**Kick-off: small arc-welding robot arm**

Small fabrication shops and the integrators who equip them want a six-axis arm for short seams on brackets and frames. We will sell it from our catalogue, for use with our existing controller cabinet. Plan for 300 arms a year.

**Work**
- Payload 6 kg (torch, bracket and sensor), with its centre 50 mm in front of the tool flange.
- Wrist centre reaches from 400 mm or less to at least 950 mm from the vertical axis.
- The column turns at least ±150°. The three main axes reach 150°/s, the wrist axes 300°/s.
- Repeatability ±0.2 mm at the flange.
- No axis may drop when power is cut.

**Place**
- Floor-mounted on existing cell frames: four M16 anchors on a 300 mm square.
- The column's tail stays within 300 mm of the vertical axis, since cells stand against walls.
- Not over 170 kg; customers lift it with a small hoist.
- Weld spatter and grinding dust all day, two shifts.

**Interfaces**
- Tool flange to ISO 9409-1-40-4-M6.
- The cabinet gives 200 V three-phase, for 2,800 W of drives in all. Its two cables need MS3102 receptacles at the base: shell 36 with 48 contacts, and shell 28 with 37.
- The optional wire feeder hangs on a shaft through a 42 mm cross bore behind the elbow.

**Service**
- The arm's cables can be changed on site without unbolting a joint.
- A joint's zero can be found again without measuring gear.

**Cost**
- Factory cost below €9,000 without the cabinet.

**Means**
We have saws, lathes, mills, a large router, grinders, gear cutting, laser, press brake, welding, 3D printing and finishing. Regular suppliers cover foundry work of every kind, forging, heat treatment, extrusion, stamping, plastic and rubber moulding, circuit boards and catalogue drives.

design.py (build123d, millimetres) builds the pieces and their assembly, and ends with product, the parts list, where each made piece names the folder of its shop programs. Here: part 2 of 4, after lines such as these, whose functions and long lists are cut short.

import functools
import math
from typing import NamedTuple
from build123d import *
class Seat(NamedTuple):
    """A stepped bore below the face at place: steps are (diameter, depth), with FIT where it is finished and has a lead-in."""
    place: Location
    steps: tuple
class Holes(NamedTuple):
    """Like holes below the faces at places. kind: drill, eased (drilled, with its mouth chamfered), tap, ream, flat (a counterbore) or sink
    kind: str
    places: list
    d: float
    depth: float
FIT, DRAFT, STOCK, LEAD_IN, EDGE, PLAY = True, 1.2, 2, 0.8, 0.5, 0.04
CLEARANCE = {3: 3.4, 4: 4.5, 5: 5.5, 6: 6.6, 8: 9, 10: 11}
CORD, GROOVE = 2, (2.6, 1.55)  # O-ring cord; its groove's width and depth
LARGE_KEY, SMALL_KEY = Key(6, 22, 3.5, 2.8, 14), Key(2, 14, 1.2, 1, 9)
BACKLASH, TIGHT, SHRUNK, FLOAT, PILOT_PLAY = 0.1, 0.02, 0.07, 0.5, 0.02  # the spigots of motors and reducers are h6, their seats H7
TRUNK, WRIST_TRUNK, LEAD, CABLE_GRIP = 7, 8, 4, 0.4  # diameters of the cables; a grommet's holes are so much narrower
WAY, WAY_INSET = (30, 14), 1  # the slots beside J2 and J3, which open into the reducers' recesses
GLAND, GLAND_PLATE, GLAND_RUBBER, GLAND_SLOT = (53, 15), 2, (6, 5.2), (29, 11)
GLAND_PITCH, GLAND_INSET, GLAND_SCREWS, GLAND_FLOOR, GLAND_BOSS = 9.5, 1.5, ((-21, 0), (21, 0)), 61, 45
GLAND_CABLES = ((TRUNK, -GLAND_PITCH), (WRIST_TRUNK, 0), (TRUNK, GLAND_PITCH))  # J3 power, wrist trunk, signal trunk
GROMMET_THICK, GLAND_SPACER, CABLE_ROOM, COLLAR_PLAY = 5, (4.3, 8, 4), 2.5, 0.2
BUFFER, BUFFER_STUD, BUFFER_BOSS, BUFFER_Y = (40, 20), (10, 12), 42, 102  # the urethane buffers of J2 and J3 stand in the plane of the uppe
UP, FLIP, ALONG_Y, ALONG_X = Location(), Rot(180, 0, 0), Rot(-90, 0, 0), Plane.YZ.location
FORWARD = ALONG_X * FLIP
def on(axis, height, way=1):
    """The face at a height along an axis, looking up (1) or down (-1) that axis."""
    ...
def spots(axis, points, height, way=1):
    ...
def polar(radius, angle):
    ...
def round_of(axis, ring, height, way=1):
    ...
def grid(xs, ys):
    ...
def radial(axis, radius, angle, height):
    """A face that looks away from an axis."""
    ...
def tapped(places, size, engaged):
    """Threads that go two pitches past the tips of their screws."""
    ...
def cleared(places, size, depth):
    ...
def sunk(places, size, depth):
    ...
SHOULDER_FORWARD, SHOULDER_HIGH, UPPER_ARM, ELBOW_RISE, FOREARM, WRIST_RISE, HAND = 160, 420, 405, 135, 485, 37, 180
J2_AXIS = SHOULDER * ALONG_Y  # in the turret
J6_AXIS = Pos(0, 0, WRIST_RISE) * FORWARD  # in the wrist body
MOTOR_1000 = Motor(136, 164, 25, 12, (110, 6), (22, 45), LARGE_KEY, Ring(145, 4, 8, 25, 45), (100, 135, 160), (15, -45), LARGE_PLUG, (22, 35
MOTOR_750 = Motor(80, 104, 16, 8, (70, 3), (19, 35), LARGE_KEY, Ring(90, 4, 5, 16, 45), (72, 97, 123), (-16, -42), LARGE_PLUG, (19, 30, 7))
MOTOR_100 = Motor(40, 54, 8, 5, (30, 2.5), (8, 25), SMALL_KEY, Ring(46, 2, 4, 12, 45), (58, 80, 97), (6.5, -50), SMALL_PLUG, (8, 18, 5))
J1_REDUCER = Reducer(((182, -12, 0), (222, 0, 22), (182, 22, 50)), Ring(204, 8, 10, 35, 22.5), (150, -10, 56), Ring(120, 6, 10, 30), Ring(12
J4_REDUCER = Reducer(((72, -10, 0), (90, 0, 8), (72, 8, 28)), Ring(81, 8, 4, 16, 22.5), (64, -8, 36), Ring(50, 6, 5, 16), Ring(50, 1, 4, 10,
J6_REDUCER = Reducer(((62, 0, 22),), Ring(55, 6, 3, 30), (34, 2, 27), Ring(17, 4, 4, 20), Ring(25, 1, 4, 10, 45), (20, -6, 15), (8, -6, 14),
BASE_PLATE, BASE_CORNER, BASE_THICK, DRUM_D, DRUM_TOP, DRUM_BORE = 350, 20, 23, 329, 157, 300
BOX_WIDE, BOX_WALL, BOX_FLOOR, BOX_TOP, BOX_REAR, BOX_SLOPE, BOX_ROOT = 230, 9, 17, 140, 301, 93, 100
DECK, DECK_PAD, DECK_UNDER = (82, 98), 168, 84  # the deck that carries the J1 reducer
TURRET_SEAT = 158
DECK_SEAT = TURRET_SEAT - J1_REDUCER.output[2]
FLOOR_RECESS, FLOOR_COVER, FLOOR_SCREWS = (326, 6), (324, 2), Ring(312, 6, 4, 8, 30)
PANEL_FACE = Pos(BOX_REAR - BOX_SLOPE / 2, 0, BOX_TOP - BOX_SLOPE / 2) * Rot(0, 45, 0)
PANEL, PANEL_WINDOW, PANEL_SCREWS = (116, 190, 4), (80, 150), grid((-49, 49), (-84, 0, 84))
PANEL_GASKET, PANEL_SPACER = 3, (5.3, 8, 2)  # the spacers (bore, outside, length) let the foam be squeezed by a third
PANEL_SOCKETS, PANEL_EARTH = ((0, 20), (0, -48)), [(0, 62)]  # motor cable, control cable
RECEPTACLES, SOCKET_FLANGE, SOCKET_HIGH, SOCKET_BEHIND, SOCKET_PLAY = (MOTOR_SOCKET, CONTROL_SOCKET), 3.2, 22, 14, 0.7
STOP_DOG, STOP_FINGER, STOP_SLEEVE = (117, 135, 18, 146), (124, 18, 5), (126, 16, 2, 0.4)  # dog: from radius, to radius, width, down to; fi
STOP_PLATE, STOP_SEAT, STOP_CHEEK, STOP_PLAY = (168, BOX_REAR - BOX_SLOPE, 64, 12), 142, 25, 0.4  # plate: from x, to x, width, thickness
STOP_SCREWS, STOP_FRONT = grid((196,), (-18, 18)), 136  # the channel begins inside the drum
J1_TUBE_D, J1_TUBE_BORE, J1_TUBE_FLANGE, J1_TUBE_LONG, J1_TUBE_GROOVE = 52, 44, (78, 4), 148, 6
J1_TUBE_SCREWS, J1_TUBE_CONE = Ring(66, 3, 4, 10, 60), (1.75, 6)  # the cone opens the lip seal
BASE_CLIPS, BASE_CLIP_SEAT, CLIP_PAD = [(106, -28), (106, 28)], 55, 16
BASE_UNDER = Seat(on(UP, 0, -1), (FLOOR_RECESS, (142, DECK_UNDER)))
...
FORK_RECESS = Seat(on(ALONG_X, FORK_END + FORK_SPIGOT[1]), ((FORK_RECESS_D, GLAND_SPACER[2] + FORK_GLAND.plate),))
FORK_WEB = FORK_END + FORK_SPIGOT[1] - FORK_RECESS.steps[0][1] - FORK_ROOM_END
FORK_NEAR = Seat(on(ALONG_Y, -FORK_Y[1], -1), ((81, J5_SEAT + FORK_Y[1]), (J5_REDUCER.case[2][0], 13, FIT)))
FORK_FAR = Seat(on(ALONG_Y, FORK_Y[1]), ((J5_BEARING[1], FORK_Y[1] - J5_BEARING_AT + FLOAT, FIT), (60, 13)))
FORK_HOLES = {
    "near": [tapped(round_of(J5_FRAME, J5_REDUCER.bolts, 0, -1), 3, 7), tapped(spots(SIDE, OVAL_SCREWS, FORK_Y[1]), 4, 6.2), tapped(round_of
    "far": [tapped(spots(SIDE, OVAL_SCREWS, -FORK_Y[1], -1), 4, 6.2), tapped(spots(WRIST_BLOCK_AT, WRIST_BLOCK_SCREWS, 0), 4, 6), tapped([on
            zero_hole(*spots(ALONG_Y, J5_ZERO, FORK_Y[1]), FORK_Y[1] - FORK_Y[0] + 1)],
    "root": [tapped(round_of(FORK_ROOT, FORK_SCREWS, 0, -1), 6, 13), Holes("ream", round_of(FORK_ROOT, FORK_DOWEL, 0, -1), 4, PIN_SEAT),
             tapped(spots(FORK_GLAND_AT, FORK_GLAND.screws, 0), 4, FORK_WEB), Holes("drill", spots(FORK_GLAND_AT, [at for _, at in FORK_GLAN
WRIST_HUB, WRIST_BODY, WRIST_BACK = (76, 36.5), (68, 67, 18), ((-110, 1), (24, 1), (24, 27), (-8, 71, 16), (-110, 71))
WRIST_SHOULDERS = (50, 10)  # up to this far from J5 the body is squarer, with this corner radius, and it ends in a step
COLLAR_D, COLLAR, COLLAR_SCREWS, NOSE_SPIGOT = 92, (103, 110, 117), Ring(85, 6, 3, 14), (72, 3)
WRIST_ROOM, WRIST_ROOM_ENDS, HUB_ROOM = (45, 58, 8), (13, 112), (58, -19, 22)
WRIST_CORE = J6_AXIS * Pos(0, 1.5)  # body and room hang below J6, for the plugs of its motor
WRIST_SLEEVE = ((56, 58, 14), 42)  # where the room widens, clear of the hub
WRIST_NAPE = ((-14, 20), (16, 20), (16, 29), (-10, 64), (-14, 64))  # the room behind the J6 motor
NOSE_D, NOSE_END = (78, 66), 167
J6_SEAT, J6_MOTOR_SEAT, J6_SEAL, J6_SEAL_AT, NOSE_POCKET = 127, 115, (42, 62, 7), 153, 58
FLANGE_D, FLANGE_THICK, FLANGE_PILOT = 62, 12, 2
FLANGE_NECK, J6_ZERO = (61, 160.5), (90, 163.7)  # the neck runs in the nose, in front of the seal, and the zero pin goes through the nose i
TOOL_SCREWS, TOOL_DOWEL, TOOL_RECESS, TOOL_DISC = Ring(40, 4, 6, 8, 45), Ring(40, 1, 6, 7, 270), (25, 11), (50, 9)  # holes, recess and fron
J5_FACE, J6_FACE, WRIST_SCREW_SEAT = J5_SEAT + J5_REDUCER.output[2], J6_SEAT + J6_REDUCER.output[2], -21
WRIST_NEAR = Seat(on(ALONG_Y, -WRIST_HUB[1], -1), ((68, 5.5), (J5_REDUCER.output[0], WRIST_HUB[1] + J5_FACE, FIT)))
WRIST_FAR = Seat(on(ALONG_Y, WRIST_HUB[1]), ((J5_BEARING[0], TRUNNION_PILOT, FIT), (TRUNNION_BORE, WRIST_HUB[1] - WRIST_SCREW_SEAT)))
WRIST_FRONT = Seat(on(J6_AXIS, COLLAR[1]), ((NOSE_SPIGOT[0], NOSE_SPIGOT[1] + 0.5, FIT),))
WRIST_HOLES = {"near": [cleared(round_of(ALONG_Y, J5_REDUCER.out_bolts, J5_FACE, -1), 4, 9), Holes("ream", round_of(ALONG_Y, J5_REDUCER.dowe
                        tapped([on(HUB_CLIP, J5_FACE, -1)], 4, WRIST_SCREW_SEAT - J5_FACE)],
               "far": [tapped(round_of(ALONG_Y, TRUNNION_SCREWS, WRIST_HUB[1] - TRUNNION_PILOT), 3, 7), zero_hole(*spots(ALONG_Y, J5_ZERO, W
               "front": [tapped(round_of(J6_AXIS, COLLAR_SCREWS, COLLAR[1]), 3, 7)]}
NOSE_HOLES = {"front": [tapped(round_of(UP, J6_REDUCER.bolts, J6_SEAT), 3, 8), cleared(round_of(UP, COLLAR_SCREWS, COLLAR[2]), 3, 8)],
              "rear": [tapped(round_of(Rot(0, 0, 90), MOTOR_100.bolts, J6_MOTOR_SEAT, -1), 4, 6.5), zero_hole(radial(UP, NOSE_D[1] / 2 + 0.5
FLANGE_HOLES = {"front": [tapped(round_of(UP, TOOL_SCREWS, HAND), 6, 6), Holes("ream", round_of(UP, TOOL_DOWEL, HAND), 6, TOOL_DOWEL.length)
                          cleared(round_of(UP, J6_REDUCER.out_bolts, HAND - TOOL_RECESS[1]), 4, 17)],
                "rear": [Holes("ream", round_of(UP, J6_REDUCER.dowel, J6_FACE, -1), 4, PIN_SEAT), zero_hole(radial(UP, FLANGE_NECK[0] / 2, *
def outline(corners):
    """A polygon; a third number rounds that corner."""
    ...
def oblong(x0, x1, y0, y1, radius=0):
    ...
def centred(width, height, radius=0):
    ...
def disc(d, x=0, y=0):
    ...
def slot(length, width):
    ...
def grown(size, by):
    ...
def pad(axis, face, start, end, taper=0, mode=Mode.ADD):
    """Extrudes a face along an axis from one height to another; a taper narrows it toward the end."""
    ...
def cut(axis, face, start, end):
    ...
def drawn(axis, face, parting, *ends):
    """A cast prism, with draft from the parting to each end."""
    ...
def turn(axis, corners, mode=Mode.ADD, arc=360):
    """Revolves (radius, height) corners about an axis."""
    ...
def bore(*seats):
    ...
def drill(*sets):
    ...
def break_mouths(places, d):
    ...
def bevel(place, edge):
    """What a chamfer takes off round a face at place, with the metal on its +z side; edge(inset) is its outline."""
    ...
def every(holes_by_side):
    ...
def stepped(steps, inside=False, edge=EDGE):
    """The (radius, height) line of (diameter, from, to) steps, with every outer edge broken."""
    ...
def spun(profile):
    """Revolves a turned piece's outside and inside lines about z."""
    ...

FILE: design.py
def gear_outline(gear):
    """Involute teeth of 20 degrees, the first one on x."""
    pitch, pressure = gear.module * gear.teeth / 2, math.radians(20)
    base, root, tip = pitch * math.cos(pressure), pitch - 1.25 * gear.module, pitch + gear.module
    involute = lambda angle: math.tan(angle) - angle
    half = lambda r: math.degrees((math.pi * gear.module - 2 * BACKLASH) / (4 * pitch) + involute(pressure) - involute(math.acos(min(base / r, 1))))
    radii, step, edges = [root + (tip - root) * k / 5 for k in range(6)], 360 / gear.teeth, []
    for k in range(gear.teeth):
        rise, fall = ([Vector(polar(r, k * step + side * half(r))) for r in radii] for side in (-1, 1))
        edges += [Edge.make_spline(rise), Edge.make_three_point_arc(rise[-1], polar(tip, k * step), fall[-1]), Edge.make_spline(fall[::-1]),
                  Edge.make_three_point_arc(fall[0], polar(root, (k + 0.5) * step), polar(root, (k + 1) * step - half(root)))]
    return Wire(edges)


def tip_d(gear):
    return gear.module * (gear.teeth + 2)


def toothed(profile, gear):
    """Revolves a gear's blank out to the rim under its teeth, and sets the toothed rim round it."""
    rim = tip_d(gear) / 2 - 2.5 * gear.module
    outside = [(min(r, rim), z) for r, z in profile[0] if r < rim or z in (gear.start, gear.end)]
    spun((outside, profile[1]))
    extrude(Pos(0, 0, gear.start) * Face(gear_outline(gear), [Wire.make_circle(rim)]), gear.end - gear.start, dir=(0, 0, 1), clean=False)


def cable_way(way, start, end):
    pad(way * Pos(0, WAY_INSET), slot(*WAY), start, end)


def gland_pocket():
    """It opens into the reducer's recess, and leaves no thin wall there."""
    long, wide = (size / 2 + 0.5 for size in GLAND)
    return oblong(-long, long, -wide, 2.5 * wide, wide + 0.1)


def block_outline(side, corner):
    """A square with round corners, drafted up and down from its middle."""
    lean = side / 2 * math.tan(math.radians(DRAFT))
    half = [(side / 2, 0), (side / 2 - lean, side / 2, corner), (lean - side / 2, side / 2, corner)]
    return outline([*half, *((-x, -y, *r) for x, y, *r in half)])


def blend(rows, z):
    """The row at a height, on curves through the given rows that never overshoot them."""
    rates = [[(v - u) / (b[0] - a[0]) for u, v in zip(a, b)] for a, b in zip(rows, rows[1:])]
    slopes = [rates[0], *([2 * p * q / (p + q) if p * q > 0 else 0 for p, q in zip(a, b)] for a, b in zip(rates, rates[1:])), rates[-1]]
    k = max(i for i, row in enumerate(rows[:-1]) if row[0] <= z)
    h = rows[k + 1][0] - rows[k][0]
    t = (z - rows[k][0]) / h
    return [(1 + 2 * t) * (1 - t) ** 2 * a + t * (1 - t) ** 2 * h * p + t * t * (3 - 2 * t) * b + t * t * (t - 1) * h * q for a, b, p, q in zip(rows[k], rows[k + 1], slopes[k], slopes[k + 1])]


def turret_section(height, wall):
    """A level outline of the turret: a round back, and a ribbed front between two creases."""
    z, front, crease, near_crease, far_crease, rear, near, far, widest, full, rib = blend(TURRET_ROWS, height)
    front, crease, rear, rib = front + 1.1 * wall, crease + 0.8 * wall, rear - 1.4 * wall, 0 if wall else rib
    sides = ((near + 1.1 * wall, near_crease + 0.9 * wall), (far - 1.3 * wall, far_crease - 1.2 * wall))
    flanks = []
    for half, corner in sides:
        end = math.asin(corner / half)
        turns = [end + (math.pi / 2 - end) * k / 3 for k in range(3)]
        points = [Vector(widest + (crease - widest) * math.cos(t) / math.cos(end), half * math.sin(t), z) for t in turns]
        for c, s in (polar(1, 90 - 15 * k) for k in range(6)):
            swell = (c ** full + s ** full) ** (-1 / full)
            points.append(Vector(widest + (rear - widest) * c * swell, half * s * swell, z))
        flanks.append(points)
    back = [*flanks[0], Vector(rear, 0, z), *flanks[1][::-1]]
    count, (edge, _), face = 4 * TURRET_RIBS, polar(1, CREASE_ANGLE), []
    for k in range(count + 1):
        c, s = polar(1, CREASE_ANGLE * (1 - 2 * k / count))
        across = (1 + s / math.sin(math.radians(CREASE_ANGLE))) / 2
        face.append(Vector(crease + (front - crease) * (c - edge) / (1 - edge) - rib * math.sin(math.pi * k / 4) ** 2, sides[0][1] + (sides[1][1] - sides[0][1]) * across, z))
    return Wire([Edge.make_spline(points, parameters=list(range(len(points)))) for points in (back, face)])


def turret_loft(start, end, count, wall=0):
    return Solid.make_loft([turret_section(start + (end - start) * k / (count - 1), wall) for k in range(count)])


def arm_outline(inset=0):
    """The bowed outline of the upper arm, about the shoulder."""
    low, high = (r - inset for r in ARM_ENDS)
    top = lambda angle: Vector(polar(high, angle)) + (0, UPPER_ARM)
    along = lambda angle: Vector(polar(1, angle - 90))
    (front_low, front_high), (rear_high, rear_low) = ARM_TANGENTS
    with BuildSketch() as sketch:
        with BuildLine():
            Spline(polar(low, front_low), *[(x + inset, z) for x, z in ARM_FRONT], top(front_high), tangents=(along(front_low), along(front_high)))
            ThreePointArc(top(front_high), top(90), top(rear_high))
            Spline(top(rear_high), *[(x - inset, z) for x, z in ARM_REAR], polar(low, rear_low), tangents=(along(rear_high), along(rear_low)))
            ThreePointArc(polar(low, rear_low), polar(low, -90), polar(low, front_low))
        make_face()
    return sketch.face()


def arm_panel(inset=0):
    a, b, c, d, e, f = ((x + inset * (1 if k < 3 else -1), z + inset * (1, 0, -1, -1, 0, 1)[k]) for k, (x, z) in enumerate(ARM_PANEL))
    with BuildSketch() as sketch:
        with BuildLine():
            ThreePointArc(a, b, c)
            Line(c, d)
            ThreePointArc(d, e, f)
            Line(f, a)
        make_face()
        fillet(sketch.vertices(), ARM_PANEL_CORNER - inset)
    return sketch.face()


def faced_panel(inset=0):
    """The panel's outline on the faced back."""
    rise = ARM_BACK - ARM_Y[1] + 2
    return arm_panel(inset + ARM_PANEL_INSET * rise / (rise + STOCK))


def oval(radius):
    return Pos(FORK_LONG / 2, 0) * slot(FORK_LONG + 2 * radius, 2 * radius)


def motor_outline(motor, grow=0):
    """The body of a motor: a square whose corners are stepped back from the screws."""
    frame, land = motor.frame + 2 * grow, motor.frame - 2 * motor.notch + 2 * grow
    with BuildSketch() as sketch:
        Rectangle(frame, land)
        Rectangle(land, frame)
        if motor is MOTOR_750:
            Rectangle(land + motor.notch / 2, land + motor.notch / 2)
        Circle(motor.corners / 2 - motor.notch / 5 + grow, mode=Mode.INTERSECT)
    return sketch.face()


# ---- Castings: the skin as cast, the room that the core forms, then the machined piece
# Before it is machined, each goes out to a heat treater: A356 is brought to T6, and iron is stress-relieved

def box_side(inset=0):
    slope = inset * math.tan(math.radians(22.5))
    rear, top = BOX_REAR - inset, BOX_TOP - inset
    return outline(((BOX_ROOT, BOX_FLOOR + inset), (rear, BOX_FLOOR + inset), (rear, BOX_TOP - BOX_SLOPE - slope), (BOX_REAR - BOX_SLOPE - slope, top), (BOX_ROOT, top)))


def stop_channel(beside=STOP_PLAY / 2, behind=STOCK, corner=0):
    _, end, wide, _ = STOP_PLATE
    return oblong(STOP_FRONT, end + behind, -wide / 2 - beside, wide / 2 + beside, corner)


@functools.cache
def base_skin():
    with BuildPart() as base:
        drawn(UP, oblong(BOX_ROOT, BOX_REAR, -BOX_WIDE / 2, BOX_WIDE / 2, 4), BASE_THICK, 0, BOX_TOP + 1)
        pad(SIDE, box_side(), -BOX_WIDE, BOX_WIDE, mode=Mode.INTERSECT)
        drawn(UP, centred(BASE_PLATE, BASE_PLATE, BASE_CORNER), BASE_THICK, -STOCK)
        drawn(UP, disc(DRUM_D), BASE_THICK, DRUM_TOP)
        drawn(UP, stop_channel(STOP_CHEEK, 0, 4), BOX_TOP - BOX_WALL / 2, STOP_SEAT + STOP_PLATE[3])
    return base.part


@functools.cache
def base_room():
    with BuildPart() as room:
        pad(SIDE, box_side(BOX_WALL), BOX_WALL - BOX_WIDE / 2, BOX_WIDE / 2 - BOX_WALL)
        cut(UP, disc(DRUM_D - 6), DECK[0], DRUM_TOP)
        pad(PANEL_FACE, centred(*PANEL_WINDOW, 10), -BOX_WALL - 1, 4)
        turn(UP, ((0, -STOCK), (DRUM_BORE / 2, -STOCK), (DRUM_BORE / 2, DECK[0], 6), (0, DECK[0])))
        turn(UP, ((0, DECK_SEAT + STOCK), (DECK_PAD / 2, DECK_SEAT + STOCK), (DECK_PAD / 2 + 3, DECK[1]), (DRUM_BORE / 2, DECK[1], 6), (DRUM_BORE / 2, DRUM_TOP), (0, DRUM_TOP)))
        cut(UP, oblong(-J1_DRAIN_RIB / 2, J1_DRAIN_RIB / 2, DECK_PAD / 2, DRUM_BORE / 2 + 2), DECK[1], DECK_SEAT - 0.5)
        for x, y in BASE_CLIPS:
            pad(UP, disc(CLIP_PAD + 2, x, y), DECK[0], BASE_CLIP_SEAT, 2, Mode.SUBTRACT)
    return room.part


def base_foot(inset=0):
    """The outline of the plate's faced underside."""
    inset += BASE_THICK * math.tan(math.radians(DRAFT))
    return centred(BASE_PLATE - 2 * inset, BASE_PLATE - 2 * inset, BASE_CORNER - inset)


def make_base():
    with BuildPart() as base:
        add(base_skin())
        add(base_room(), mode=Mode.SUBTRACT)
        cut(UP, disc(2 * BASE_PLATE), -STOCK, 0)
        cut(UP, disc(DECK_PAD + 8), DECK_SEAT, DECK_SEAT + STOCK)
        cut(UP, stop_channel(), STOP_SEAT, DRUM_TOP)
        bore(BASE_UNDER, BASE_TOP, BASE_MOUTH)
        add(bevel(UP, base_foot), mode=Mode.SUBTRACT)
        break_mouths([BASE_UNDER.place], FLOOR_RECESS[0])
        drill(*BASE_TOOLING, *BASE_HOLES)
    return base.part


@functools.cache
def turret_skin():
    foot, (lug, lug_y, lug_top), (inner, outer, dog, dog_foot), (rib, rib_y, rib_top) = TURRET_ROWS[0][0], TOP_LUG, STOP_DOG, J1_INLET_RIB
    with BuildPart() as turret:
        add(turret_loft(foot, TURRET_ROWS[-1][0], 25))
        pad(J2_AXIS, disc(SHOULDER_D), SHOULDER_ENDS[0] - STOCK, SHOULDER_ENDS[1] + STOCK)
        cut(J2_AXIS, disc(SHOULDER_RELIEF), SHOULDER_ENDS[0] - STOCK, 2 * SHOULDER_ENDS[0])
        drawn(UP, oblong(REAR_NECK[0], REAR_BLOCK[1] - 10, -REAR_NECK[1] / 2, REAR_NECK[1] / 2), foot, REAR_TOP)
        drawn(UP, oblong(REAR_BLOCK[0], REAR_BLOCK[1] + 2 * STOCK, -REAR_BLOCK[2] / 2, REAR_BLOCK[2] / 2, 3), foot, REAR_TOP)
        drawn(UP, oblong(-HOOD_NOTCH[0], HOOD_NOTCH[0] + 10, -HOOD_WIDE / 2, HOOD_WIDE / 2), REAR_TOP, HOOD_SIDE[-1][1])
        cut(UP, oblong(HOOD_NOTCH[0], 2 * REAR_BLOCK[1], -HOOD_NOTCH[1] / 2, HOOD_NOTCH[1] / 2), REAR_TOP, SHOULDER_HIGH)
        for x, y in LIFT_BOSSES:
            drawn(UP, disc(LIFT_BOSS_D + 2, x, y), *LIFT_BOSS_Z)
        drawn(Pos(-SHOULDER_FORWARD, lug_y), centred(*lug, 3), SHOULDER_HIGH + SHOULDER_D / 2 - 6, lug_top)
        pad(SIDE, outline(STOP_RIB), *(-y for y in STOP_RIB_Y))
        pad(J2_BUFFERS[0], disc(BUFFER_BOSS), 0, -J2_BUFFER_LUG, -DRAFT)
        drawn(UP, disc(POST_D, POST_X, POST_Y), foot, POST_TOP + 4)
        cut(J2_BUFFERS[1], disc(POST_D), 0, 8)
        pad(J2_WAY, grown(GLAND, 6), GLAND_BOSS, SHOULDER_ENDS[1] + STOCK)
        drawn(UP, oblong(-rib / 2, rib / 2, DRUM_BORE / 2, rib_y, 4), foot, rib_top)
        drawn(UP, disc(J1_SEAT_D), foot, TURRET_SEAT - STOCK)
        drawn(UP, oblong(-outer, -inner, -dog / 2, dog / 2, 2), foot, dog_foot)
    return turret.part


@functools.cache
def turret_room():
    window, floor, roof = REAR_WINDOW
    with BuildPart() as room:
        add(turret_loft(TURRET_FLOOR, TURRET_CEILING, 20, TURRET_WALL))
        cut(UP, oblong(HOOD_NOTCH[0] - TURRET_WALL, REAR_BLOCK[1], -REAR_NECK[1] / 2, REAR_NECK[1] / 2), roof, SHOULDER_HIGH)
        pad(UP, oblong(REAR_NECK[0], REAR_BLOCK[1] - 20, TURRET_WALL + 1 - REAR_NECK[1] / 2, REAR_NECK[1] / 2 - TURRET_WALL - 1), floor, roof)
        pad(UP, oblong(REAR_BLOCK[0] + TURRET_WALL + 1, REAR_BLOCK[1] + 16, -window / 2, window / 2, 6), floor, roof)
        pad(UP, oblong(0, HOOD_WINDOW[0], -HOOD_WINDOW[1] / 2, HOOD_WINDOW[1] / 2, 8), roof - 5, HOOD_WINDOW[2])
        # The J1 gear case, the root of the stop dog, the pad of the earth lug, the rib of the grease inlet and the walls of the shoulder barrel stand in the room
        for d, top, x in ((*GEAR_CASE, 0), (*GEAR_BOSS, 0), (*PINION_CASE, J1_MOTOR_X), (2 * STOP_DOG[2], floor + 10, -sum(STOP_DOG[:2]) / 2)):
            cut(UP, disc(d, x), floor - 1, top)
        cut(UP, disc(CLIP_PAD, *TURRET_EARTH), floor - 1, TURRET_EARTH_SEAT)
        cut(UP, oblong(1 - J1_INLET_RIB[0] / 2, J1_INLET_RIB[0] / 2 - 1, 0, J1_INLET_RIB[1]), floor - 1, J1_INLET_RIB[2] - 2)
        cut(J2_AXIS, disc(J2_CASE[0]), J2_MOTOR_SEAT - STOCK, 20)
        cut(J2_AXIS, disc(J2_CASE[1]), 20, J2_SEAT - 6)
        cut(J2_AXIS, disc(J2_CASE[2]), J2_SEAT - 6, SHOULDER_ENDS[1])
        cut(J2_AXIS, disc(SHOULDER_RELIEF + 2 * TURRET_WALL), 2 * SHOULDER_ENDS[0], SHOULDER_ENDS[0] + TURRET_WALL + 3)
        pad(J2_AXIS, disc(SHOULDER_POCKET), SHOULDER_ENDS[0] - 2 * STOCK, J2_MOTOR_SEAT - STOCK)
        cut(J2_WAY, grown(GLAND, 5), GLAND_BOSS, SHOULDER_ENDS[1])
        cable_way(J2_WAY, GLAND_BOSS - 2, SHOULDER_ENDS[1] + 2 * STOCK)
    return room.part


def make_turret():
    with BuildPart() as turret:
        add(turret_skin())
        add(turret_room(), mode=Mode.SUBTRACT)
        cut(UP, disc(J1_SEAT_D + 4), TURRET_SEAT - STOCK, TURRET_SEAT)
        cut(J2_AXIS, disc(SHOULDER_D + 3), SHOULDER_ENDS[0] - STOCK, SHOULDER_ENDS[0])
        cut(J2_AXIS, disc(SHOULDER_FACED), SHOULDER_ENDS[1], SHOULDER_ENDS[1] + STOCK)
        cut(J2_WAY, gland_pocket(), GLAND_FLOOR, SHOULDER_ENDS[1])
        cut(ALONG_X, oblong(-REAR_BLOCK[2], REAR_BLOCK[2], 0, SHOULDER_HIGH), REAR_BLOCK[1], REAR_BLOCK[1] + 3 * STOCK)
        bore(TURRET_UNDER, TURRET_TOP, TURRET_FAR, TURRET_NEAR)
        drill(*TURRET_HOLES)
    return turret.part


def hood_body(wall=0):
    (front, foot), (rear, _), (knee_x, knee_z, radius), (ridge, top, _), _ = HOOD_SIDE
    with BuildPart() as hood:
        drawn(UP, oblong(0, rear + 10, wall - HOOD_WIDE / 2, HOOD_WIDE / 2 - wall), foot, top + 1)
        pad(SIDE, outline(((front + wall, foot), (rear - wall, foot), (knee_x - wall, knee_z - wall / 2, radius - wall), (ridge - wall / 3, top - wall, radius - wall), (front + wall, top - wall))), -HOOD_WIDE, HOOD_WIDE, mode=Mode.INTERSECT)
    return hood.part


@functools.cache
def hood_skin():
    (front, foot), (rear, wide, thick) = HOOD_SIDE[0], HOOD_FLANGE
    with BuildPart() as hood:
        add(hood_body())
        drawn(UP, oblong(front, rear, -wide / 2, wide / 2, 4), foot, HOOD_RIM + thick)
    return hood.part


def hood_mouth():
    return oblong(-HOOD_MOUTH[0] / 2, HOOD_MOUTH[0] / 2, HOOD_SIDE[0][1], HOOD_MOUTH[1])


def hood_room():
    with BuildPart() as room:
        add(hood_body(HOOD_WALL))
        pad(ALONG_X, hood_mouth(), HOOD_SIDE[0][0] - 4, HOOD_SIDE[0][0] + HOOD_WALL + 1)
    return room.part


HOOD_HOLES = [cleared(spots(UP, HOOD_SCREWS, HOOD_RIM, -1), 5, HOOD_FLANGE[2] + 0.5)]


def make_motor_hood():
    with BuildPart() as hood:
        add(hood_skin())
        add(hood_room(), mode=Mode.SUBTRACT)
        split(bisect_by=Plane.XY.offset(HOOD_RIM))
        for x, y in HOOD_SPOTS:
            cut(UP, disc(HOOD_SPOT, x, y), HOOD_SEAT, HOOD_RIM + HOOD_FLANGE[2])
        drill(*HOOD_HOLES)
    return hood.part


@functools.cache
def arm_skin():
    near, back = ARM_Y[0] - STOCK, ARM_BACK + STOCK
    lean = (ARM_Y[1] - near) * math.tan(math.radians(DRAFT))
    with BuildPart() as arm:
        loft([on(SIDE, -y) * arm_outline(inset) for y, inset in ((near, 0), (ARM_Y[1], lean), (back, ARM_CROWN_INSET))], ruled=True)
        loft([on(SIDE, -y) * arm_panel(inset) for y, inset in ((ARM_Y[1] - 2, 0), (back, ARM_PANEL_INSET))], ruled=True)
        loft([on(HATCHES[1], y) * grown(HATCH, grow) for y, grow in ((ARM_Y[1] - 2, 2), (back, 0))], ruled=True)
        for (axis, _, _), d in zip(ARM_JOINTS, HUB_DISH[0]):
            pad(axis, disc(d), back, ARM_BACK - HUB_DISH[1], 8, Mode.SUBTRACT)
    return arm.part


def arm_window(grow=0):
    side, corner = ARM_WINDOW
    return centred(side + 2 * grow, side + 2 * grow, corner + grow)

@functools.cache
def arm_room():
    with BuildPart() as room:
        pad(SIDE, arm_outline(ARM_WALL + 1), -ARM_ROOM_Y[0], -ARM_ROOM_Y[1])
        pad(SIDE, arm_panel(2 * ARM_WALL), -ARM_ROOM_Y[1], -ARM_ROOM_Y[2])
        pad(SIDE * Pos(ARM_WINDOW_AT), arm_window(), -ARM_ROOM_Y[2], -ARM_BACK - STOCK)
        for (axis, _, _), radius, hub in zip(ARM_JOINTS, ARM_ENDS, ARM_HUBS):
            pad(axis, disc(2 * (radius - ARM_WALL)), ARM_Y[0] - STOCK, ARM_ROOM_Y[1])
            cut(axis, disc(hub), ARM_HUB_FACE - STOCK, ARM_ROOM_Y[1])
        for (axis, _, _), radius, (start, arc) in zip(ARM_JOINTS, ARM_ENDS, RING_OPENINGS):
            r, y = radius - ARM_WALL, ARM_ROOM_Y[0]
            turn(axis * Rot(0, 0, start), ((r - 1, y - RING_CHAMFER - 1), (r + RING_CHAMFER + 1, y + 1), (r - 1, y + 1)), arc=arc)
        for hatch in HATCHES:
            loft([on(hatch, y) * grown(HATCH_WINDOW, grow) for y, grow in ((ARM_ROOM_Y[1], HATCH_FLARE), (ARM_ROOM_Y[1] + HATCH_FLARE, 0), (ARM_BACK + STOCK, 0))], ruled=True)
        for at, seat in ((ARM_CLIP, CLIP_SEAT), (ARM_EARTH, EARTH_SEAT)):
            cut(SIDE, disc(CLIP_PAD, *at), -ARM_ROOM_Y[0], -seat)
        cut(SIDE, disc(*ARM_STOP_PAD), -ARM_ROOM_Y[0], -ARM_ROOM_Y[2])
    return room.part


def make_upper_arm():
    with BuildPart() as flanks:
        for flank in ARM_FLANKS:
            pad(SIDE, oblong(*flank), -ARM_Y[1], -ARM_BACK - STOCK)
        add(bevel(on(SIDE, -ARM_BACK), faced_panel), mode=Mode.INTERSECT)
    with BuildPart() as arm:
        add(arm_skin())
        add(arm_room(), mode=Mode.SUBTRACT)
        split(bisect_by=Plane(on(ALONG_Y, ARM_Y[0])))
        split(bisect_by=Plane(on(ALONG_Y, ARM_BACK, -1)))
        add([bevel(on(ALONG_Y, ARM_Y[0]), lambda inset: FLIP * arm_outline(inset)), flanks.part], mode=Mode.SUBTRACT)
        for (axis, _, _), hub, radius in zip(ARM_JOINTS, ARM_HUBS, ARM_ENDS):
            r, y = radius - RING_WALL, ARM_Y[0]
            cut(axis, disc(hub + 4), y, ARM_HUB_FACE)
            turn(axis, ((r - 2 * STOCK, y - 1), (r + RING_EDGE + 1, y - 1), (r + RING_EDGE + 1, y), (r, y, RING_EDGE), (r, RING_FLOOR), (r - 2 * STOCK, RING_FLOOR)), Mode.SUBTRACT)
        bore(*ARM_NEAR)
        drill(*ARM_COUNTERBORES, *ARM_HOLES)
        for places, d in ARM_MOUTHS:
            break_mouths(places, d)
    return arm.part


def elbow_prism(face, ends):
    drawn(SIDE, face, -ELBOW_PARTING, *(-y for y in ends))


@functools.cache
def elbow_skin():
    with BuildPart() as elbow:
        elbow_prism(outline(ELBOW_BOX), ELBOW_BOX_Y)
        drawn(SIDE, outline(ELBOW_CHEEK), *(-y for y in ELBOW_CHEEK_Y))
        drawn(SIDE, outline(ELBOW_BAY), *(-y for y in ELBOW_BAY_Y))
        # Seen from above, the front corners are round and the far rear corner is cut away
        front_near, *_, corner, far_rear, front_far = ELBOW_PLAN
        pad(UP, outline((front_near, (corner[0], front_near[1]), corner[:2], far_rear, front_far)), 0, 2 * ELBOW_TOP, mode=Mode.INTERSECT)
        elbow_prism(outline(ELBOW_BACK), ELBOW_BACK_Y)
        elbow_prism(disc(EYE_D, *EYE), ELBOW_BACK_Y)
        elbow_prism(outline(ELBOW_WEB), ELBOW_WEB_Y)
        turn(ALONG_Y, ELBOW_BARREL)
        drawn(J3_WAY, grown(GLAND, 7), ELBOW_PARTING, ELBOW_ENDS[1] + STOCK)
        for place, length in zip(J3_BUFFERS, J3_BUFFER_LUGS):
            pad(place, disc(BUFFER_BOSS), 0, -length)
        pad(J3_BUFFERS[0], oblong(-BUFFER_BOSS / 3, BUFFER_BOSS / 3, ELBOW_BOX_Y[1] - 4 - BUFFER_Y, 0), 0, -J3_BUFFER_LUGS[0])
        split(bisect_by=Plane(on(UP, ELBOW_TOP + STOCK, -1)))
    return elbow.part


@functools.cache
def elbow_room():
    top = ELBOW_TOP + STOCK
    with BuildPart() as room:
        pad(SIDE, outline(BAY_ROOM), *(-y for y in BAY_ROOM_Y))
        split(bisect_by=Plane(on(UP, top, -1)))
        pad(UP, outline(ELBOW_ROOM_PLAN), ELBOW_FLOOR, top)
        pad(SIDE, outline(CHEEK_ROOM), *(-y for y in CHEEK_ROOM_Y))
        pad(SIDE, outline(CORNER_ROOM), *(-y for y in CORNER_ROOM_Y))
        pad(SIDE, outline(ELBOW_WELL), *(-y for y in ELBOW_WELL_Y))
        pad(SIDE, outline(WEB_ROOM), *(-y for y in WEB_ROOM_Y))
        pad(SIDE, outline(ELBOW_SHAFT), *(-y for y in ELBOW_SHAFT_Y))
        pad(J3_BUFFERS[0], disc(BUFFER_BOSS - 14), -BUFFER_SOCKET[1], -J3_BUFFER_LUGS[0] - 8)
        pad(ALONG_Y, disc(ELBOW_POCKET), ELBOW_ENDS[0] - STOCK, J3_MOTOR_SEAT - STOCK)
        cable_way(J3_WAY, ELBOW_WELL_Y[1] - 4, ELBOW_ENDS[1] + STOCK)
        # Bosses for the rear buffer, the clip, the cover, the junction and the J4 motor mount
        cut(J3_BUFFERS[1], disc(BUFFER_SOCKET[0]), 0, -BUFFER_SOCKET[1])
        cut(UP, disc(COVER_BOSS, *ELBOW_CLIP), ELBOW_FLOOR, ELBOW_CLIP_SEAT)
        for x, y in ELBOW_COVER_SCREWS:
            cut(UP, disc(COVER_BOSS, x, y), ELBOW_TOP - 20, top)
        for x, y in JUNCTION_BOSSES:
            cut(UP, disc(COVER_BOSS, x, y), ELBOW_FLOOR, JUNCTION_AT[2])
        for x, y in MOUNT_HOLES:
            cut(UP, disc(COVER_BOSS, x, y), ELBOW_FLOOR, MOUNT_SEAT + STOCK)
    return room.part


def make_elbow_housing():
    with BuildPart() as elbow:
        add(elbow_skin())
        add(elbow_room(), mode=Mode.SUBTRACT)
        split(bisect_by=Plane(on(UP, ELBOW_TOP, -1)))
        cut(ALONG_Y, disc(ELBOW_FACED), ELBOW_ENDS[1], ELBOW_ENDS[1] + STOCK)
        cut(J3_WAY, gland_pocket(), GLAND_FLOOR, ELBOW_ENDS[1])
        cut(ALONG_Y, disc(2 * ARM_ENDS[1]), ELBOW_ENDS[0] - STOCK, ELBOW_ENDS[0])
        for x, y in MOUNT_HOLES:
            cut(UP, disc(MOUNT_SPOT, x, y), MOUNT_SEAT, MOUNT_SEAT + STOCK)
        cut(SIDE, disc(EYE_BORE, *EYE), -ELBOW_BACK_Y[0], -ELBOW_BOX_Y[1] - 1)
        bore(ELBOW_FAR, ELBOW_NEAR, ELBOW_ROLL)
        drill(*every(ELBOW_HOLES))
    return elbow.part


ELBOW_COVER_HOLES = [sunk(spots(UP, ELBOW_COVER_SCREWS, ELBOW_COVER_THICK), 4, ELBOW_COVER_THICK + 0.5), tapped(spots(UP, [LAMP_AT], ELBOW_COVER_THICK), LAMP_THREAD[0], ELBOW_COVER_THICK)]


def make_elbow_cover(milled=True):
    with BuildPart() as cover:
        pad(UP, outline(ELBOW_COVER_PLAN), 0, ELBOW_COVER_THICK)
        if milled:
            fillet(cover.edges().group_by(Axis.Z)[-1], ELBOW_COVER_EDGE)
            drill(*ELBOW_COVER_HOLES)
    return cover.part


@functools.cache
def tube_skin():
    wide, high, corner, thick = TUBE_FLANGE
    with BuildPart() as tube:
        with BuildSketch(Plane(FORWARD * SIDE)):
            with BuildLine():
                Spline(*TUBE_WAIST)
                Polyline(TUBE_WAIST[-1], (0, TUBE_WAIST[-1][1]), (0, thick), TUBE_WAIST[0])
            make_face()
        revolve(axis=Axis.X)
        lean = high / 2 * math.tan(math.radians(DRAFT))
        half = [(wide / 2 + lean, 0), (wide / 2, high / 2, corner), (-wide / 2, high / 2, corner)]
        pad(FORWARD, outline([*half, *((-x, -y, *r) for x, y, *r in half)]), TUBE_ENDS[0] - STOCK, thick)
        pad(FORWARD, block_outline(*FORK_BLOCK[:2]), TUBE_WAIST[-1][1] - STOCK, TUBE_ENDS[1] + STOCK)
    return tube.part


@functools.cache
def tube_room():
    with BuildPart() as room:
        turn(FORWARD, TUBE_ROOM)
    return room.part


def make_forearm_tube():
    with BuildPart() as tube:
        add(tube_skin())
        add(tube_room(), mode=Mode.SUBTRACT)
        split(bisect_by=Plane(on(FORWARD, TUBE_ENDS[0])))
        split(bisect_by=Plane(on(FORWARD, TUBE_ENDS[1], -1)))
        cut(FORWARD, disc(2 * FORK_BLOCK[0]) - disc(TUBE_NECK[0]), TUBE_WAIST[-1][1] - TUBE_NECK[1], TUBE_WAIST[-1][1])
        bore(TUBE_REAR, TUBE_FRONT, TUBE_FLOOR)
        drill(*every(TUBE_HOLES))
    return tube.part


@functools.cache
def fork_skin():
    side, corner, start = FORK_BLOCK
    with BuildPart() as fork:
        for way in (-1, 1):
            pad(SIDE, oval(FORK_R), way * FORK_Y[0], way * (FORK_Y[1] + STOCK))
        pad(SIDE, disc(2 * FORK_R - 0.6, FORK_LONG), -FORK_Y[0], FORK_Y[0])
        pad(ALONG_X, block_outline(side, corner), start - 12, FORK_END + STOCK)
        pad(ALONG_X, disc(FORK_SPIGOT[0] + 2 * STOCK), FORK_END, FORK_END + FORK_SPIGOT[1] + STOCK)
    return fork.part


@functools.cache
def fork_room():
    with BuildPart() as room:
        pad(SIDE, disc(FORK_MOTOR_BORE, FORK_LONG), -FORK_Y[1] - STOCK, FORK_Y[1] + STOCK)
        pad(ALONG_X, centred(FORK_BLOCK[0] - 18, FORK_BLOCK[0] - 22, 14), FORK_BLOCK[2] - 6, FORK_ROOM_END)
    return room.part


def make_fork():
    r, end, outer = (FORK_SPIGOT[0] - PLAY) / 2, FORK_END + FORK_SPIGOT[1], FORK_BLOCK[0]
    with BuildPart() as fork:
        add(fork_skin())
        add(fork_room(), mode=Mode.SUBTRACT)
        for way in (-1, 1):
            split(bisect_by=Plane(on(ALONG_Y, way * FORK_Y[1], -way)))
        turn(ALONG_X, ((r, FORK_END), (r, end - LEAD_IN), (r - LEAD_IN, end), (0, end), (0, end + 2 * STOCK), (outer, end + 2 * STOCK), (outer, FORK_END)), Mode.SUBTRACT)
        bore(FORK_NEAR, FORK_FAR, FORK_RECESS)
        drill(*every(FORK_HOLES))
    return fork.part


@functools.cache
def oval_cover_skin():
    with BuildPart() as cover:
        loft([on(UP, height or -STOCK) * oval(radius) for radius, height in OVAL_COVER], ruled=True)
        fillet([edge for level in cover.edges().group_by(Axis.Z) if level[0].center().Z > 5 and level[0].bounding_box().size.Z < 0.01 for edge in level], 9)
    return cover.part


def oval_cover_room():
    with BuildPart() as room:
        loft([on(UP, height or -STOCK) * oval(radius) for radius, height in OVAL_ROOM], ruled=True)
        for x, y in OVAL_SCREWS:
            pad(UP, disc(OVAL_BOSS + 2, x, y + math.copysign(0.5, y)), OVAL_ROOM[-1][1], -STOCK, 2, Mode.SUBTRACT)
    return room.part


OVAL_HOLES = [cleared(spots(UP, OVAL_SCREWS, 0, -1), 4, OVAL_SCREW_SEAT + 2), Holes("flat", spots(UP, OVAL_SCREWS, OVAL_SCREW_SEAT + 17), 8, 17)]


def make_oval_cover():
    with BuildPart() as cover:
        add(oval_cover_skin())
        add(oval_cover_room(), mode=Mode.SUBTRACT)
        split(bisect_by=Plane.XY)
        drill(*OVAL_HOLES)
    return cover.part


def wrist_section(corner):
    wide, high, _ = WRIST_BODY
    lean = wide / 2 * math.tan(math.radians(DRAFT))
    half = [(0, high / 2), (-wide / 2, high / 2 - lean, corner), (-wide / 2, lean - high / 2, corner)]
    return outline([*half, *((-x, -y, *r) for x, y, *r in half)])


@functools.cache
def wrist_skin():
    (wide, high, corner), (step, square) = WRIST_BODY, WRIST_SHOULDERS
    with BuildPart() as back:
        drawn(SIDE, outline(WRIST_BACK), 0, -wide / 2 - 1, wide / 2 + 1)
    with BuildPart() as wrist:
        drawn(SIDE, oblong(-step, step, -high, 2 * high), 0, -wide / 2 - 1, wide / 2 + 1)
        pad(WRIST_CORE, wrist_section(square), -WRIST_HUB[0] / 2, COLLAR[0], mode=Mode.INTERSECT)
        pad(WRIST_CORE, wrist_section(corner), -WRIST_HUB[0] / 2, COLLAR[0])
        add(back.part, mode=Mode.INTERSECT)
        drawn(SIDE, disc(WRIST_HUB[0]), 0, -WRIST_HUB[1] - STOCK, WRIST_HUB[1] + STOCK)
        pad(J6_AXIS, disc(COLLAR_D), COLLAR[0], COLLAR[1] + STOCK)
    return wrist.part


@functools.cache
def wrist_room():
    with BuildPart() as room:
        pad(WRIST_CORE, centred(*WRIST_ROOM), WRIST_ROOM_ENDS[0], WRIST_SLEEVE[1])
        pad(WRIST_CORE, centred(*WRIST_SLEEVE[0]), WRIST_SLEEVE[1], WRIST_ROOM_ENDS[1])
        pad(ALONG_Y, disc(HUB_ROOM[0]), *HUB_ROOM[1:])
        pad(SIDE, outline(WRIST_NAPE), *(-y for y in HUB_ROOM[1:]))
    return room.part


def make_wrist_body():
    with BuildPart() as wrist:
        add(wrist_skin())
        add(wrist_room(), mode=Mode.SUBTRACT)
        split(bisect_by=Plane(on(J6_AXIS, COLLAR[1], -1)))
        for way in (-1, 1):
            cut(ALONG_Y, disc(WRIST_HUB[0] + 2), way * WRIST_HUB[1], way * (WRIST_HUB[1] + STOCK))
        bore(WRIST_NEAR, WRIST_FAR, WRIST_FRONT)
        drill(*every(WRIST_HOLES))
    return wrist.part


# ---- Turned pieces: each profile is the outside line and the inside line

def inner(*steps):
    return stepped(steps, inside=True)


def gear_blank(*steps):
    return stepped(steps, edge=0.3)


J1_NECK_D, J1_NECK_TOP = J1_BEARING[0] + TIGHT, J1_WHEEL_SHOULDER[1] + J1_BEARING[2]
CENTRE_GEAR = (gear_blank((J1_WHEEL_HUB, 0, J1_WHEEL.start), (tip_d(J1_WHEEL), J1_WHEEL.start, J1_WHEEL.end), (J1_WHEEL_SHOULDER[0], J1_WHEEL.end, J1_WHEEL_SHOULDER[1]), (J1_NECK_D, J1_WHEEL_SHOULDER[1], J1_NECK_TOP)),
               inner((J1_REDUCER.drive[0], 0, J1_WHEEL_PILOT), (J1_REDUCER.bore[0] - 2, J1_WHEEL_PILOT, J1_NECK_TOP)))
CENTRE_GEAR_HOLES = [Holes("flat", round_of(UP, J1_WHEEL_SCREWS, J1_NECK_TOP), 9, J1_NECK_TOP - J1_WHEEL_SCREW_SEAT), cleared(round_of(UP, J1_WHEEL_SCREWS, J1_WHEEL_SCREW_SEAT), 5, 24)]
TURRET_PINION = (gear_blank((tip_d(J1_PINION), 0, J1_PINION.end), (J1_PINION_HUB[0], J1_PINION.end, J1_PINION_HUB[1])), inner((MOTOR_750.shaft[0], 0, J1_PINION_HUB[1])))
J1_TUBE = ([*stepped(((J1_TUBE_FLANGE[0], -J1_TUBE_FLANGE[1], 0), (J1_TUBE_D - PLAY, 0, J1_TUBE_LONG)))[:-2],
            ((J1_TUBE_D - PLAY) / 2, J1_TUBE_LONG - J1_TUBE_CONE[1]), (J1_TUBE_D / 2 - J1_TUBE_CONE[0], J1_TUBE_LONG)], inner((J1_TUBE_BORE, -J1_TUBE_FLANGE[1], J1_TUBE_LONG)))
J1_TUBE_HOLES = [cleared(round_of(UP, J1_TUBE_SCREWS, -J1_TUBE_FLANGE[1], -1), 4, J1_TUBE_FLANGE[1] + 1)]
ROLL_PULLEY = (stepped(((ROLL_PULLEY_HUB[0], 0, ROLL_PULLEY_HUB[1]), (ROLL_PULLEY_D, ROLL_PULLEY_HUB[1], ROLL_PULLEY_LONG))),
               inner((J4_REDUCER.drive[0], 0, ROLL_PULLEY_PILOT), (J4_REDUCER.bore[0], ROLL_PULLEY_PILOT, ROLL_PULLEY_WEB[1]), (*ROLL_PULLEY_WEB, ROLL_PULLEY_LONG)))
ROLL_PULLEY_HOLES = [cleared(round_of(UP, ROLL_PULLEY_SCREWS, ROLL_PULLEY_WEB[1]), 3, ROLL_PULLEY_WEB[1])]
J4_TUBE = (stepped(((J4_TUBE_FLANGE[0], -J4_TUBE_FLANGE[1], 0), (J4_TUBE_D - 4 * PLAY, 0, J4_TUBE_LONG))), inner((J4_TUBE_BORE, -J4_TUBE_FLANGE[1], J4_TUBE_LONG)))
J4_TUBE_HOLES = [cleared(round_of(UP, J4_TUBE_SCREWS, -J4_TUBE_FLANGE[1], -1), 3, J4_TUBE_FLANGE[1] + 1)]
PULLEY_TOP, RING_THICK = PULLEY_FLANGE[1] + PULLEY_WIDE, 2
PULLEY = (stepped(((PULLEY_FLANGE[0], 0, PULLEY_FLANGE[1]), (PULLEY_D, PULLEY_FLANGE[1], PULLEY_TOP), (PULLEY_HUB[0] + SHRUNK, PULLEY_TOP, PULLEY_HUB[1]))), inner((MOTOR_100.shaft[0], 0, PULLEY_HUB[1])))
PULLEY_RING = tuple([(d / 2 + way * EDGE, 0), (d / 2, EDGE), (d / 2, RING_THICK)] for d, way in ((PULLEY_FLANGE[0], -1), (PULLEY_HUB[0], 1)))
TRUNNION_LONG = J5_BEARING_AT + J5_BEARING[2] - WRIST_HUB[1] + TRUNNION_PILOT
TRUNNION_SEATS = ((J5_BEARING[0] + TIGHT, 0, J5_BEARING[2] + TRUNNION_PILOT), (J5_BEARING[0] - PLAY, J5_BEARING[2] + TRUNNION_PILOT, TRUNNION_LONG))
TRUNNION = (stepped(((TRUNNION_FLANGE[0], -TRUNNION_FLANGE[1], 0), *TRUNNION_SEATS)), inner((TRUNNION_BORE, -TRUNNION_FLANGE[1], TRUNNION_LONG)))
TRUNNION_HOLES = [cleared(round_of(UP, TRUNNION_SCREWS, -TRUNNION_FLANGE[1], -1), 3, TRUNNION_LONG + TRUNNION_FLANGE[1] + 1)]
NOSE_START = COLLAR[1] - NOSE_SPIGOT[1]
NOSE = ([*stepped(((NOSE_SPIGOT[0] - PLAY, NOSE_START, COLLAR[1]), (COLLAR_D, COLLAR[1], COLLAR[2]))), (NOSE_D[0] / 2, COLLAR[2]), (NOSE_D[0] / 2, COLLAR[2] + 12), (NOSE_D[1] / 2, NOSE_END - EDGE), (NOSE_D[1] / 2 - EDGE, NOSE_END)],
        inner((NOSE_POCKET, NOSE_START, J6_MOTOR_SEAT), (MOTOR_100.spigot[0], J6_MOTOR_SEAT, J6_SEAT), (J6_REDUCER.case[0][0], J6_SEAT, NOSE_END)))
FLANGE_START = J6_FACE - FLANGE_PILOT
FLANGE = (stepped(((J6_SEAL[0], FLANGE_START, FLANGE_NECK[1]), (*FLANGE_NECK, HAND - FLANGE_THICK), (FLANGE_D, HAND - FLANGE_THICK, HAND - TOOL_DISC[1]), (TOOL_DISC[0], HAND - TOOL_DISC[1], HAND))),
          inner((J6_REDUCER.output[0], FLANGE_START, J6_FACE), (10, J6_FACE, HAND - TOOL_RECESS[1]), (TOOL_RECESS[0], HAND - TOOL_RECESS[1], HAND)))


def set_screw_place(radius, height):
    """A set screw stands opposite the key, and holds its hub along the shaft."""
    return radial(UP, radius, 180, height)


TURRET_PINION_SCREW, PULLEY_SCREW = J1_PINION_HUB[1] - 4.5, PULLEY_HUB[1] - 2.8
TURRET_PINION_HOLES = [tapped([set_screw_place(J1_PINION_HUB[0] / 2, TURRET_PINION_SCREW)], 5, 8)]
PULLEY_HOLES = [tapped([set_screw_place(PULLEY_HUB[0] / 2, PULLEY_SCREW)], 3, 5)]


def make_centre_gear():
    with BuildPart() as gear:
        toothed(CENTRE_GEAR, J1_WHEEL)
        drill(*CENTRE_GEAR_HOLES)
    return gear.part


def keyway(key, shaft, start, end):
    cut(UP, oblong(0, shaft / 2 + key.room, -key.side / 2, key.side / 2), start, end)


def make_turret_pinion():
    with BuildPart() as pinion:
        toothed(TURRET_PINION, J1_PINION)
        keyway(LARGE_KEY, MOTOR_750.shaft[0], 0, J1_PINION_HUB[1])
        drill(*TURRET_PINION_HOLES)
    return pinion.part


def ring_groove(d, middle):
    turn(UP, [(d / 2 + r, middle + z * GROOVE[0] / 2) for r, z in ((-GROOVE[1], -1), (1, -1), (1, 1), (-GROOVE[1], 1))], Mode.SUBTRACT)


def make_base_cable_tube():
    with BuildPart() as tube:
        spun(J1_TUBE)
        ring_groove(J1_TUBE_D, J1_TUBE_GROOVE)
        drill(*J1_TUBE_HOLES)
    return tube.part


def make_roll_cable_tube():
    with BuildPart() as tube:
        spun(J4_TUBE)
        drill(*J4_TUBE_HOLES)
    return tube.part


def belt_grooves(d, teeth):
    width, depth = PULLEY_GROOVE
    with BuildSketch() as grooves:
        with PolarLocations(d / 2, teeth):
            SlotOverall(2 * depth, width)
    return grooves.sketch


def make_pulley():
    with BuildPart() as pulley:
        spun(PULLEY)
        cut(UP, belt_grooves(PULLEY_D, PULLEY_TEETH), PULLEY_FLANGE[1], PULLEY_TOP)
        keyway(SMALL_KEY, MOTOR_100.shaft[0], 0, PULLEY_HUB[1])
        drill(*PULLEY_HOLES)
    return pulley.part

def make_roll_pulley():
    with BuildPart() as pulley:
        spun(ROLL_PULLEY)
        cut(UP, belt_grooves(ROLL_PULLEY_D, ROLL_TEETH), ROLL_PULLEY_HUB[1], ROLL_PULLEY_LONG)
        drill(*ROLL_PULLEY_HOLES)
    return pulley.part


def make_pulley_ring():
    with BuildPart() as ring:
        spun(PULLEY_RING)
    return ring.part


def make_trunnion():
    with BuildPart() as trunnion:
        spun(TRUNNION)
        drill(*TRUNNION_HOLES)
    return trunnion.part


def make_wrist_nose():
    with BuildPart() as nose:
        spun(NOSE)
        drill(*every(NOSE_HOLES))
    return nose.part


def make_tool_flange():
    with BuildPart() as flange:
        spun(FLANGE)
        drill(*every(FLANGE_HOLES))
    return flange.part


# ---- Plates

MOUNT_DROP = ELBOW_RISE - MOUNT_SEAT
MOUNT_BORE = Seat(on(UP, 0, -1), ((MOTOR_100.spigot[0], MOUNT[2] + 1, FIT),))
MOUNT_TAPS = [tapped(round_of(UP, MOTOR_100.bolts, 0, -1), 4, MOUNT[2])]
MOUNT_SLOTS = spots(ALONG_X, [(side * MOUNT_SCREWS[1], -MOUNT_SCREWS[0]) for side in (-1, 1)], MOUNT_EARS[1] - MOUNT_DROP)


def mount_outline():
    side, end, ear, low, high = -MOUNT[0] / 2, MOUNT[1] / 2, -MOUNT_EARS[0] / 2, -MOUNT_DROP, MOUNT_EARS[1] - MOUNT_DROP
    half = [(-end, side, 2), (low, side, 2.2), (low, ear, 1), (high, ear, 1), (high, side, 2.2), (end, side, 2)]
    return outline([*half, *((x, -y, r) for x, y, r in half[::-1])])


def belt_slot(inset=0):
    return slot(CLEARANCE[4] + BELT_TRAVEL - 2 * inset, CLEARANCE[4] - 2 * inset)


def make_motor_mount():
    with BuildPart() as mount:
        pad(UP, mount_outline(), -MOUNT_EARS[2], MOUNT[2])
        cut(UP, centred(2 * MOUNT[1], MOUNT_CHANNEL), -MOUNT_EARS[2], 0)
        for place in MOUNT_SLOTS:
            cut(place, belt_slot(), 0, -MOUNT_EARS[1])
        bore(MOUNT_BORE)
        drill(*MOUNT_TAPS)
    return mount.part


def plate(edge, holes, thickness):
    """Adds a flat piece with (diameter, places) holes."""
    pad(UP, edge, 0, thickness)
    for d, points in holes:
        for x, y in points:
            cut(UP, disc(d, x, y), 0, thickness)


def points_of(ring):
    return [polar(ring.circle / 2, ring.start + 360 * k / ring.count) for k in range(ring.count)]


def make_floor_cover():
    with BuildPart() as cover:
        plate(disc(FLOOR_COVER[0]), [(CLEARANCE[4], points_of(FLOOR_SCREWS))], FLOOR_COVER[1])
    return cover.part


STOP_HOLES = [cleared(spots(UP, STOP_SCREWS, STOP_PLATE[3]), 6, STOP_PLATE[3] + 1)]


def make_stop_plate(drilled=True):
    (start, end, wide, thick), (tip, finger, root) = STOP_PLATE, STOP_FINGER
    half = [(end, wide / 2, 2), (start, wide / 2, 2), (start, finger / 2, root), (tip, finger / 2, 2)]
    with BuildPart() as stop:
        plate(outline([*half, *((x, -y, r) for x, y, r in half[::-1])]), [], thick)
        drill(*STOP_HOLES * drilled)
    return stop.part


def socket_screws(receptacle, x=0, y=0):
    half = receptacle.holes[0] / 2
    return grid((x - half, x + half), (y - half, y + half))


PANEL_SOCKET_SCREWS = {receptacle.holes[2]: socket_screws(receptacle, *at) for receptacle, at in zip(RECEPTACLES, PANEL_SOCKETS)}
PANEL_TAPS = [*(tapped(spots(UP, points, PANEL[2]), size, PANEL[2]) for size, points in PANEL_SOCKET_SCREWS.items()), tapped(spots(UP, PANEL_EARTH, PANEL[2]), 5, PANEL[2])]


def make_connector_panel(drilled=True):
    with BuildPart() as panel:
        plate(centred(*PANEL[:2], 8), [(CLEARANCE[5], PANEL_SCREWS), *((receptacle.barrel + SOCKET_PLAY, [at]) for receptacle, at in zip(RECEPTACLES, PANEL_SOCKETS))], PANEL[2])
        drill(*PANEL_TAPS * drilled)
    return panel.part


def make_panel_gasket():
    with BuildPart() as gasket:
        plate(centred(*PANEL[:2], 8), [(PANEL_SPACER[1] + 0.5, PANEL_SCREWS)], PANEL_GASKET)
        cut(UP, centred(*PANEL_WINDOW, 10), 0, PANEL_GASKET)
    return gasket.part


LID_HOLES, LID_SEATS = [(y, z - BOARD_Z) for y, z in LID_SCREWS], [Holes("ream", spots(UP, BOARD_SCREWS, LID_THICK), STANDOFF[0], LID_THICK + 1)]


def lid_outline():
    return centred(REAR_BLOCK[2] - 4, 2 * (REAR_TOP - BOARD_Z) - 2, 4)


def make_rear_lid(drilled=True):
    with BuildPart() as lid:
        plate(lid_outline(), [(CLEARANCE[4], LID_HOLES), (CLEARANCE[5], [LID_EARTH])], LID_THICK)
        drill(*LID_SEATS * drilled)
    return lid.part


def make_arm_cover():
    side, corner, thick = ARM_COVER
    with BuildPart() as cover:
        plate(centred(side, side, corner), [(CLEARANCE[4], ARM_COVER_HOLES)], thick)
    return cover.part


def make_hatch_cover():
    with BuildPart() as cover:
        plate(slot(*HATCH), [(CLEARANCE[4], HATCH_SCREWS)], ARM_COVER[2])
    return cover.part


def end_plate(d, motor, notch):
    plate(disc(d), [], END_PLATE)
    cut(UP, motor_outline(motor, 0.6), 0, END_PLATE)
    cut(UP, oblong(0, notch[0], -notch[1] / 2, notch[1] / 2, 2), 0, END_PLATE)


SHOULDER_PLATE_HOLES = [sunk(round_of(UP, SHOULDER_PLATE_SCREWS, 0, -1), 3, END_PLATE + 0.5)]
ELBOW_PLATE_HOLES = [sunk(round_of(UP, ELBOW_PLATE_SCREWS, 0, -1), 3, END_PLATE + 0.5)]


def make_shoulder_plate(drilled=True):
    with BuildPart() as ring:
        end_plate(SHOULDER_D, MOTOR_1000, SHOULDER_PLATE_NOTCH)
        drill(*SHOULDER_PLATE_HOLES * drilled)
    return ring.part


def make_elbow_plate(drilled=True):
    with BuildPart() as ring:
        end_plate(ELBOW_PLATE_D, MOTOR_750, ELBOW_PLATE_NOTCH)
        drill(*ELBOW_PLATE_HOLES * drilled)
    return ring.part


MOTOR_PLATE_TAPS = [tapped(round_of(UP, MOTOR_100.bolts, 0, -1), 4, MOTOR_PLATE[1])]


def make_motor_plate(drilled=True):
    with BuildPart() as slide:
        plate(disc(MOTOR_PLATE[0] + 2), [(MOTOR_100.spigot[0] + 0.4, [(0, 0)])], MOTOR_PLATE[1])
        for x, y in points_of(MOTOR_PLATE_SCREWS):
            cut(Pos(x, y), belt_slot(), 0, MOTOR_PLATE[1])
        drill(*MOTOR_PLATE_TAPS * drilled)
    return slide.part


HOLDER_TAPS = [tapped(spots(UP, TURRET_GLAND.screws, HOLDER_THICK), 4, HOLDER_THICK)]


def cable_holes(gland, grow):
    return [(d + grow, [at]) for d, at in gland.cables]


def make_harness_holder(drilled=True):
    with BuildPart() as holder:
        with BuildSketch(mode=Mode.PRIVATE) as edge:
            Circle(HOLDER_D / 2)
            Polygon((0, -HOLDER_D / 2 + 2), *((x + 8, y + math.copysign(8, y)) for x, y in HOLDER_SCREWS), (0, HOLDER_D / 2 - 2), align=None)
            fillet(edge.vertices().group_by(Axis.X)[-1], 5)
        plate(edge.face(), [*cable_holes(TURRET_GLAND, CABLE_ROOM), (CLEARANCE[4], HOLDER_SCREWS)], HOLDER_THICK)
        drill(*HOLDER_TAPS * drilled)
    return holder.part


def gland_notch():
    long, wide = GLAND_SLOT
    return oblong(-long / 2, long / 2, GLAND_INSET - wide / 2, 2 * GLAND[1], wide / 2)


def make_gland_plate():
    with BuildPart() as gland:
        plate(slot(*GLAND), [(CLEARANCE[4], GLAND_SCREWS)], GLAND_PLATE)
        cut(UP, gland_notch(), 0, GLAND_PLATE)
    return gland.part


def make_way_grommet():
    """Its two lips line the notches of the gland's plates. The knife slits that let the cables in are left off"""
    flange, lip = GLAND_RUBBER[0] / 2, GLAND_RUBBER[1] / 2 + GLAND_PLATE
    with BuildPart() as grommet:
        drawn(UP, slot(*GLAND), 0, -flange, flange)
        for way in (-1, 1):
            pad(UP, gland_notch() & grown(GLAND, -EDGE / 2), way * flange, way * lip)
        for d, x, y in (*((d - CABLE_GRIP, x, GLAND_INSET) for d, x in GLAND_CABLES), *((CLEARANCE[4], *at) for at in GLAND_SCREWS)):
            cut(UP, disc(d, x, y), -lip, lip)
    return grommet.part


def make_grommet(gland, floor):
    """A collar round each cable lines its holes in the floor below and in the plate above."""
    half, seat = GROMMET_THICK / 2, GLAND_SPACER[2] / 2
    with BuildPart() as grommet:
        drawn(UP, slot(*gland.size), 0, -half, half)
        for d, at in gland.cables:
            pad(UP, disc(d + CABLE_ROOM - COLLAR_PLAY, *at), -seat - floor, seat + gland.plate)
            cut(UP, disc(d - CABLE_GRIP, *at), -seat - floor, seat + gland.plate)
        for at in gland.screws:
            cut(UP, disc(GLAND_SPACER[1] + COLLAR_PLAY, *at), -half, half)
    return grommet.part


def make_follower(gland):
    """The plate that bears on a grommet."""
    with BuildPart() as follower:
        plate(slot(*gland.size), [*cable_holes(gland, CABLE_ROOM), (CLEARANCE[4], gland.screws)], gland.plate)
    return follower.part


def make_turret_grommet():
    return make_grommet(TURRET_GLAND, HOLDER_THICK)


def make_turret_gland_plate():
    return make_follower(TURRET_GLAND)


def make_fork_grommet():
    return make_grommet(FORK_GLAND, FORK_WEB)


def make_fork_gland_plate():
    return make_follower(FORK_GLAND)
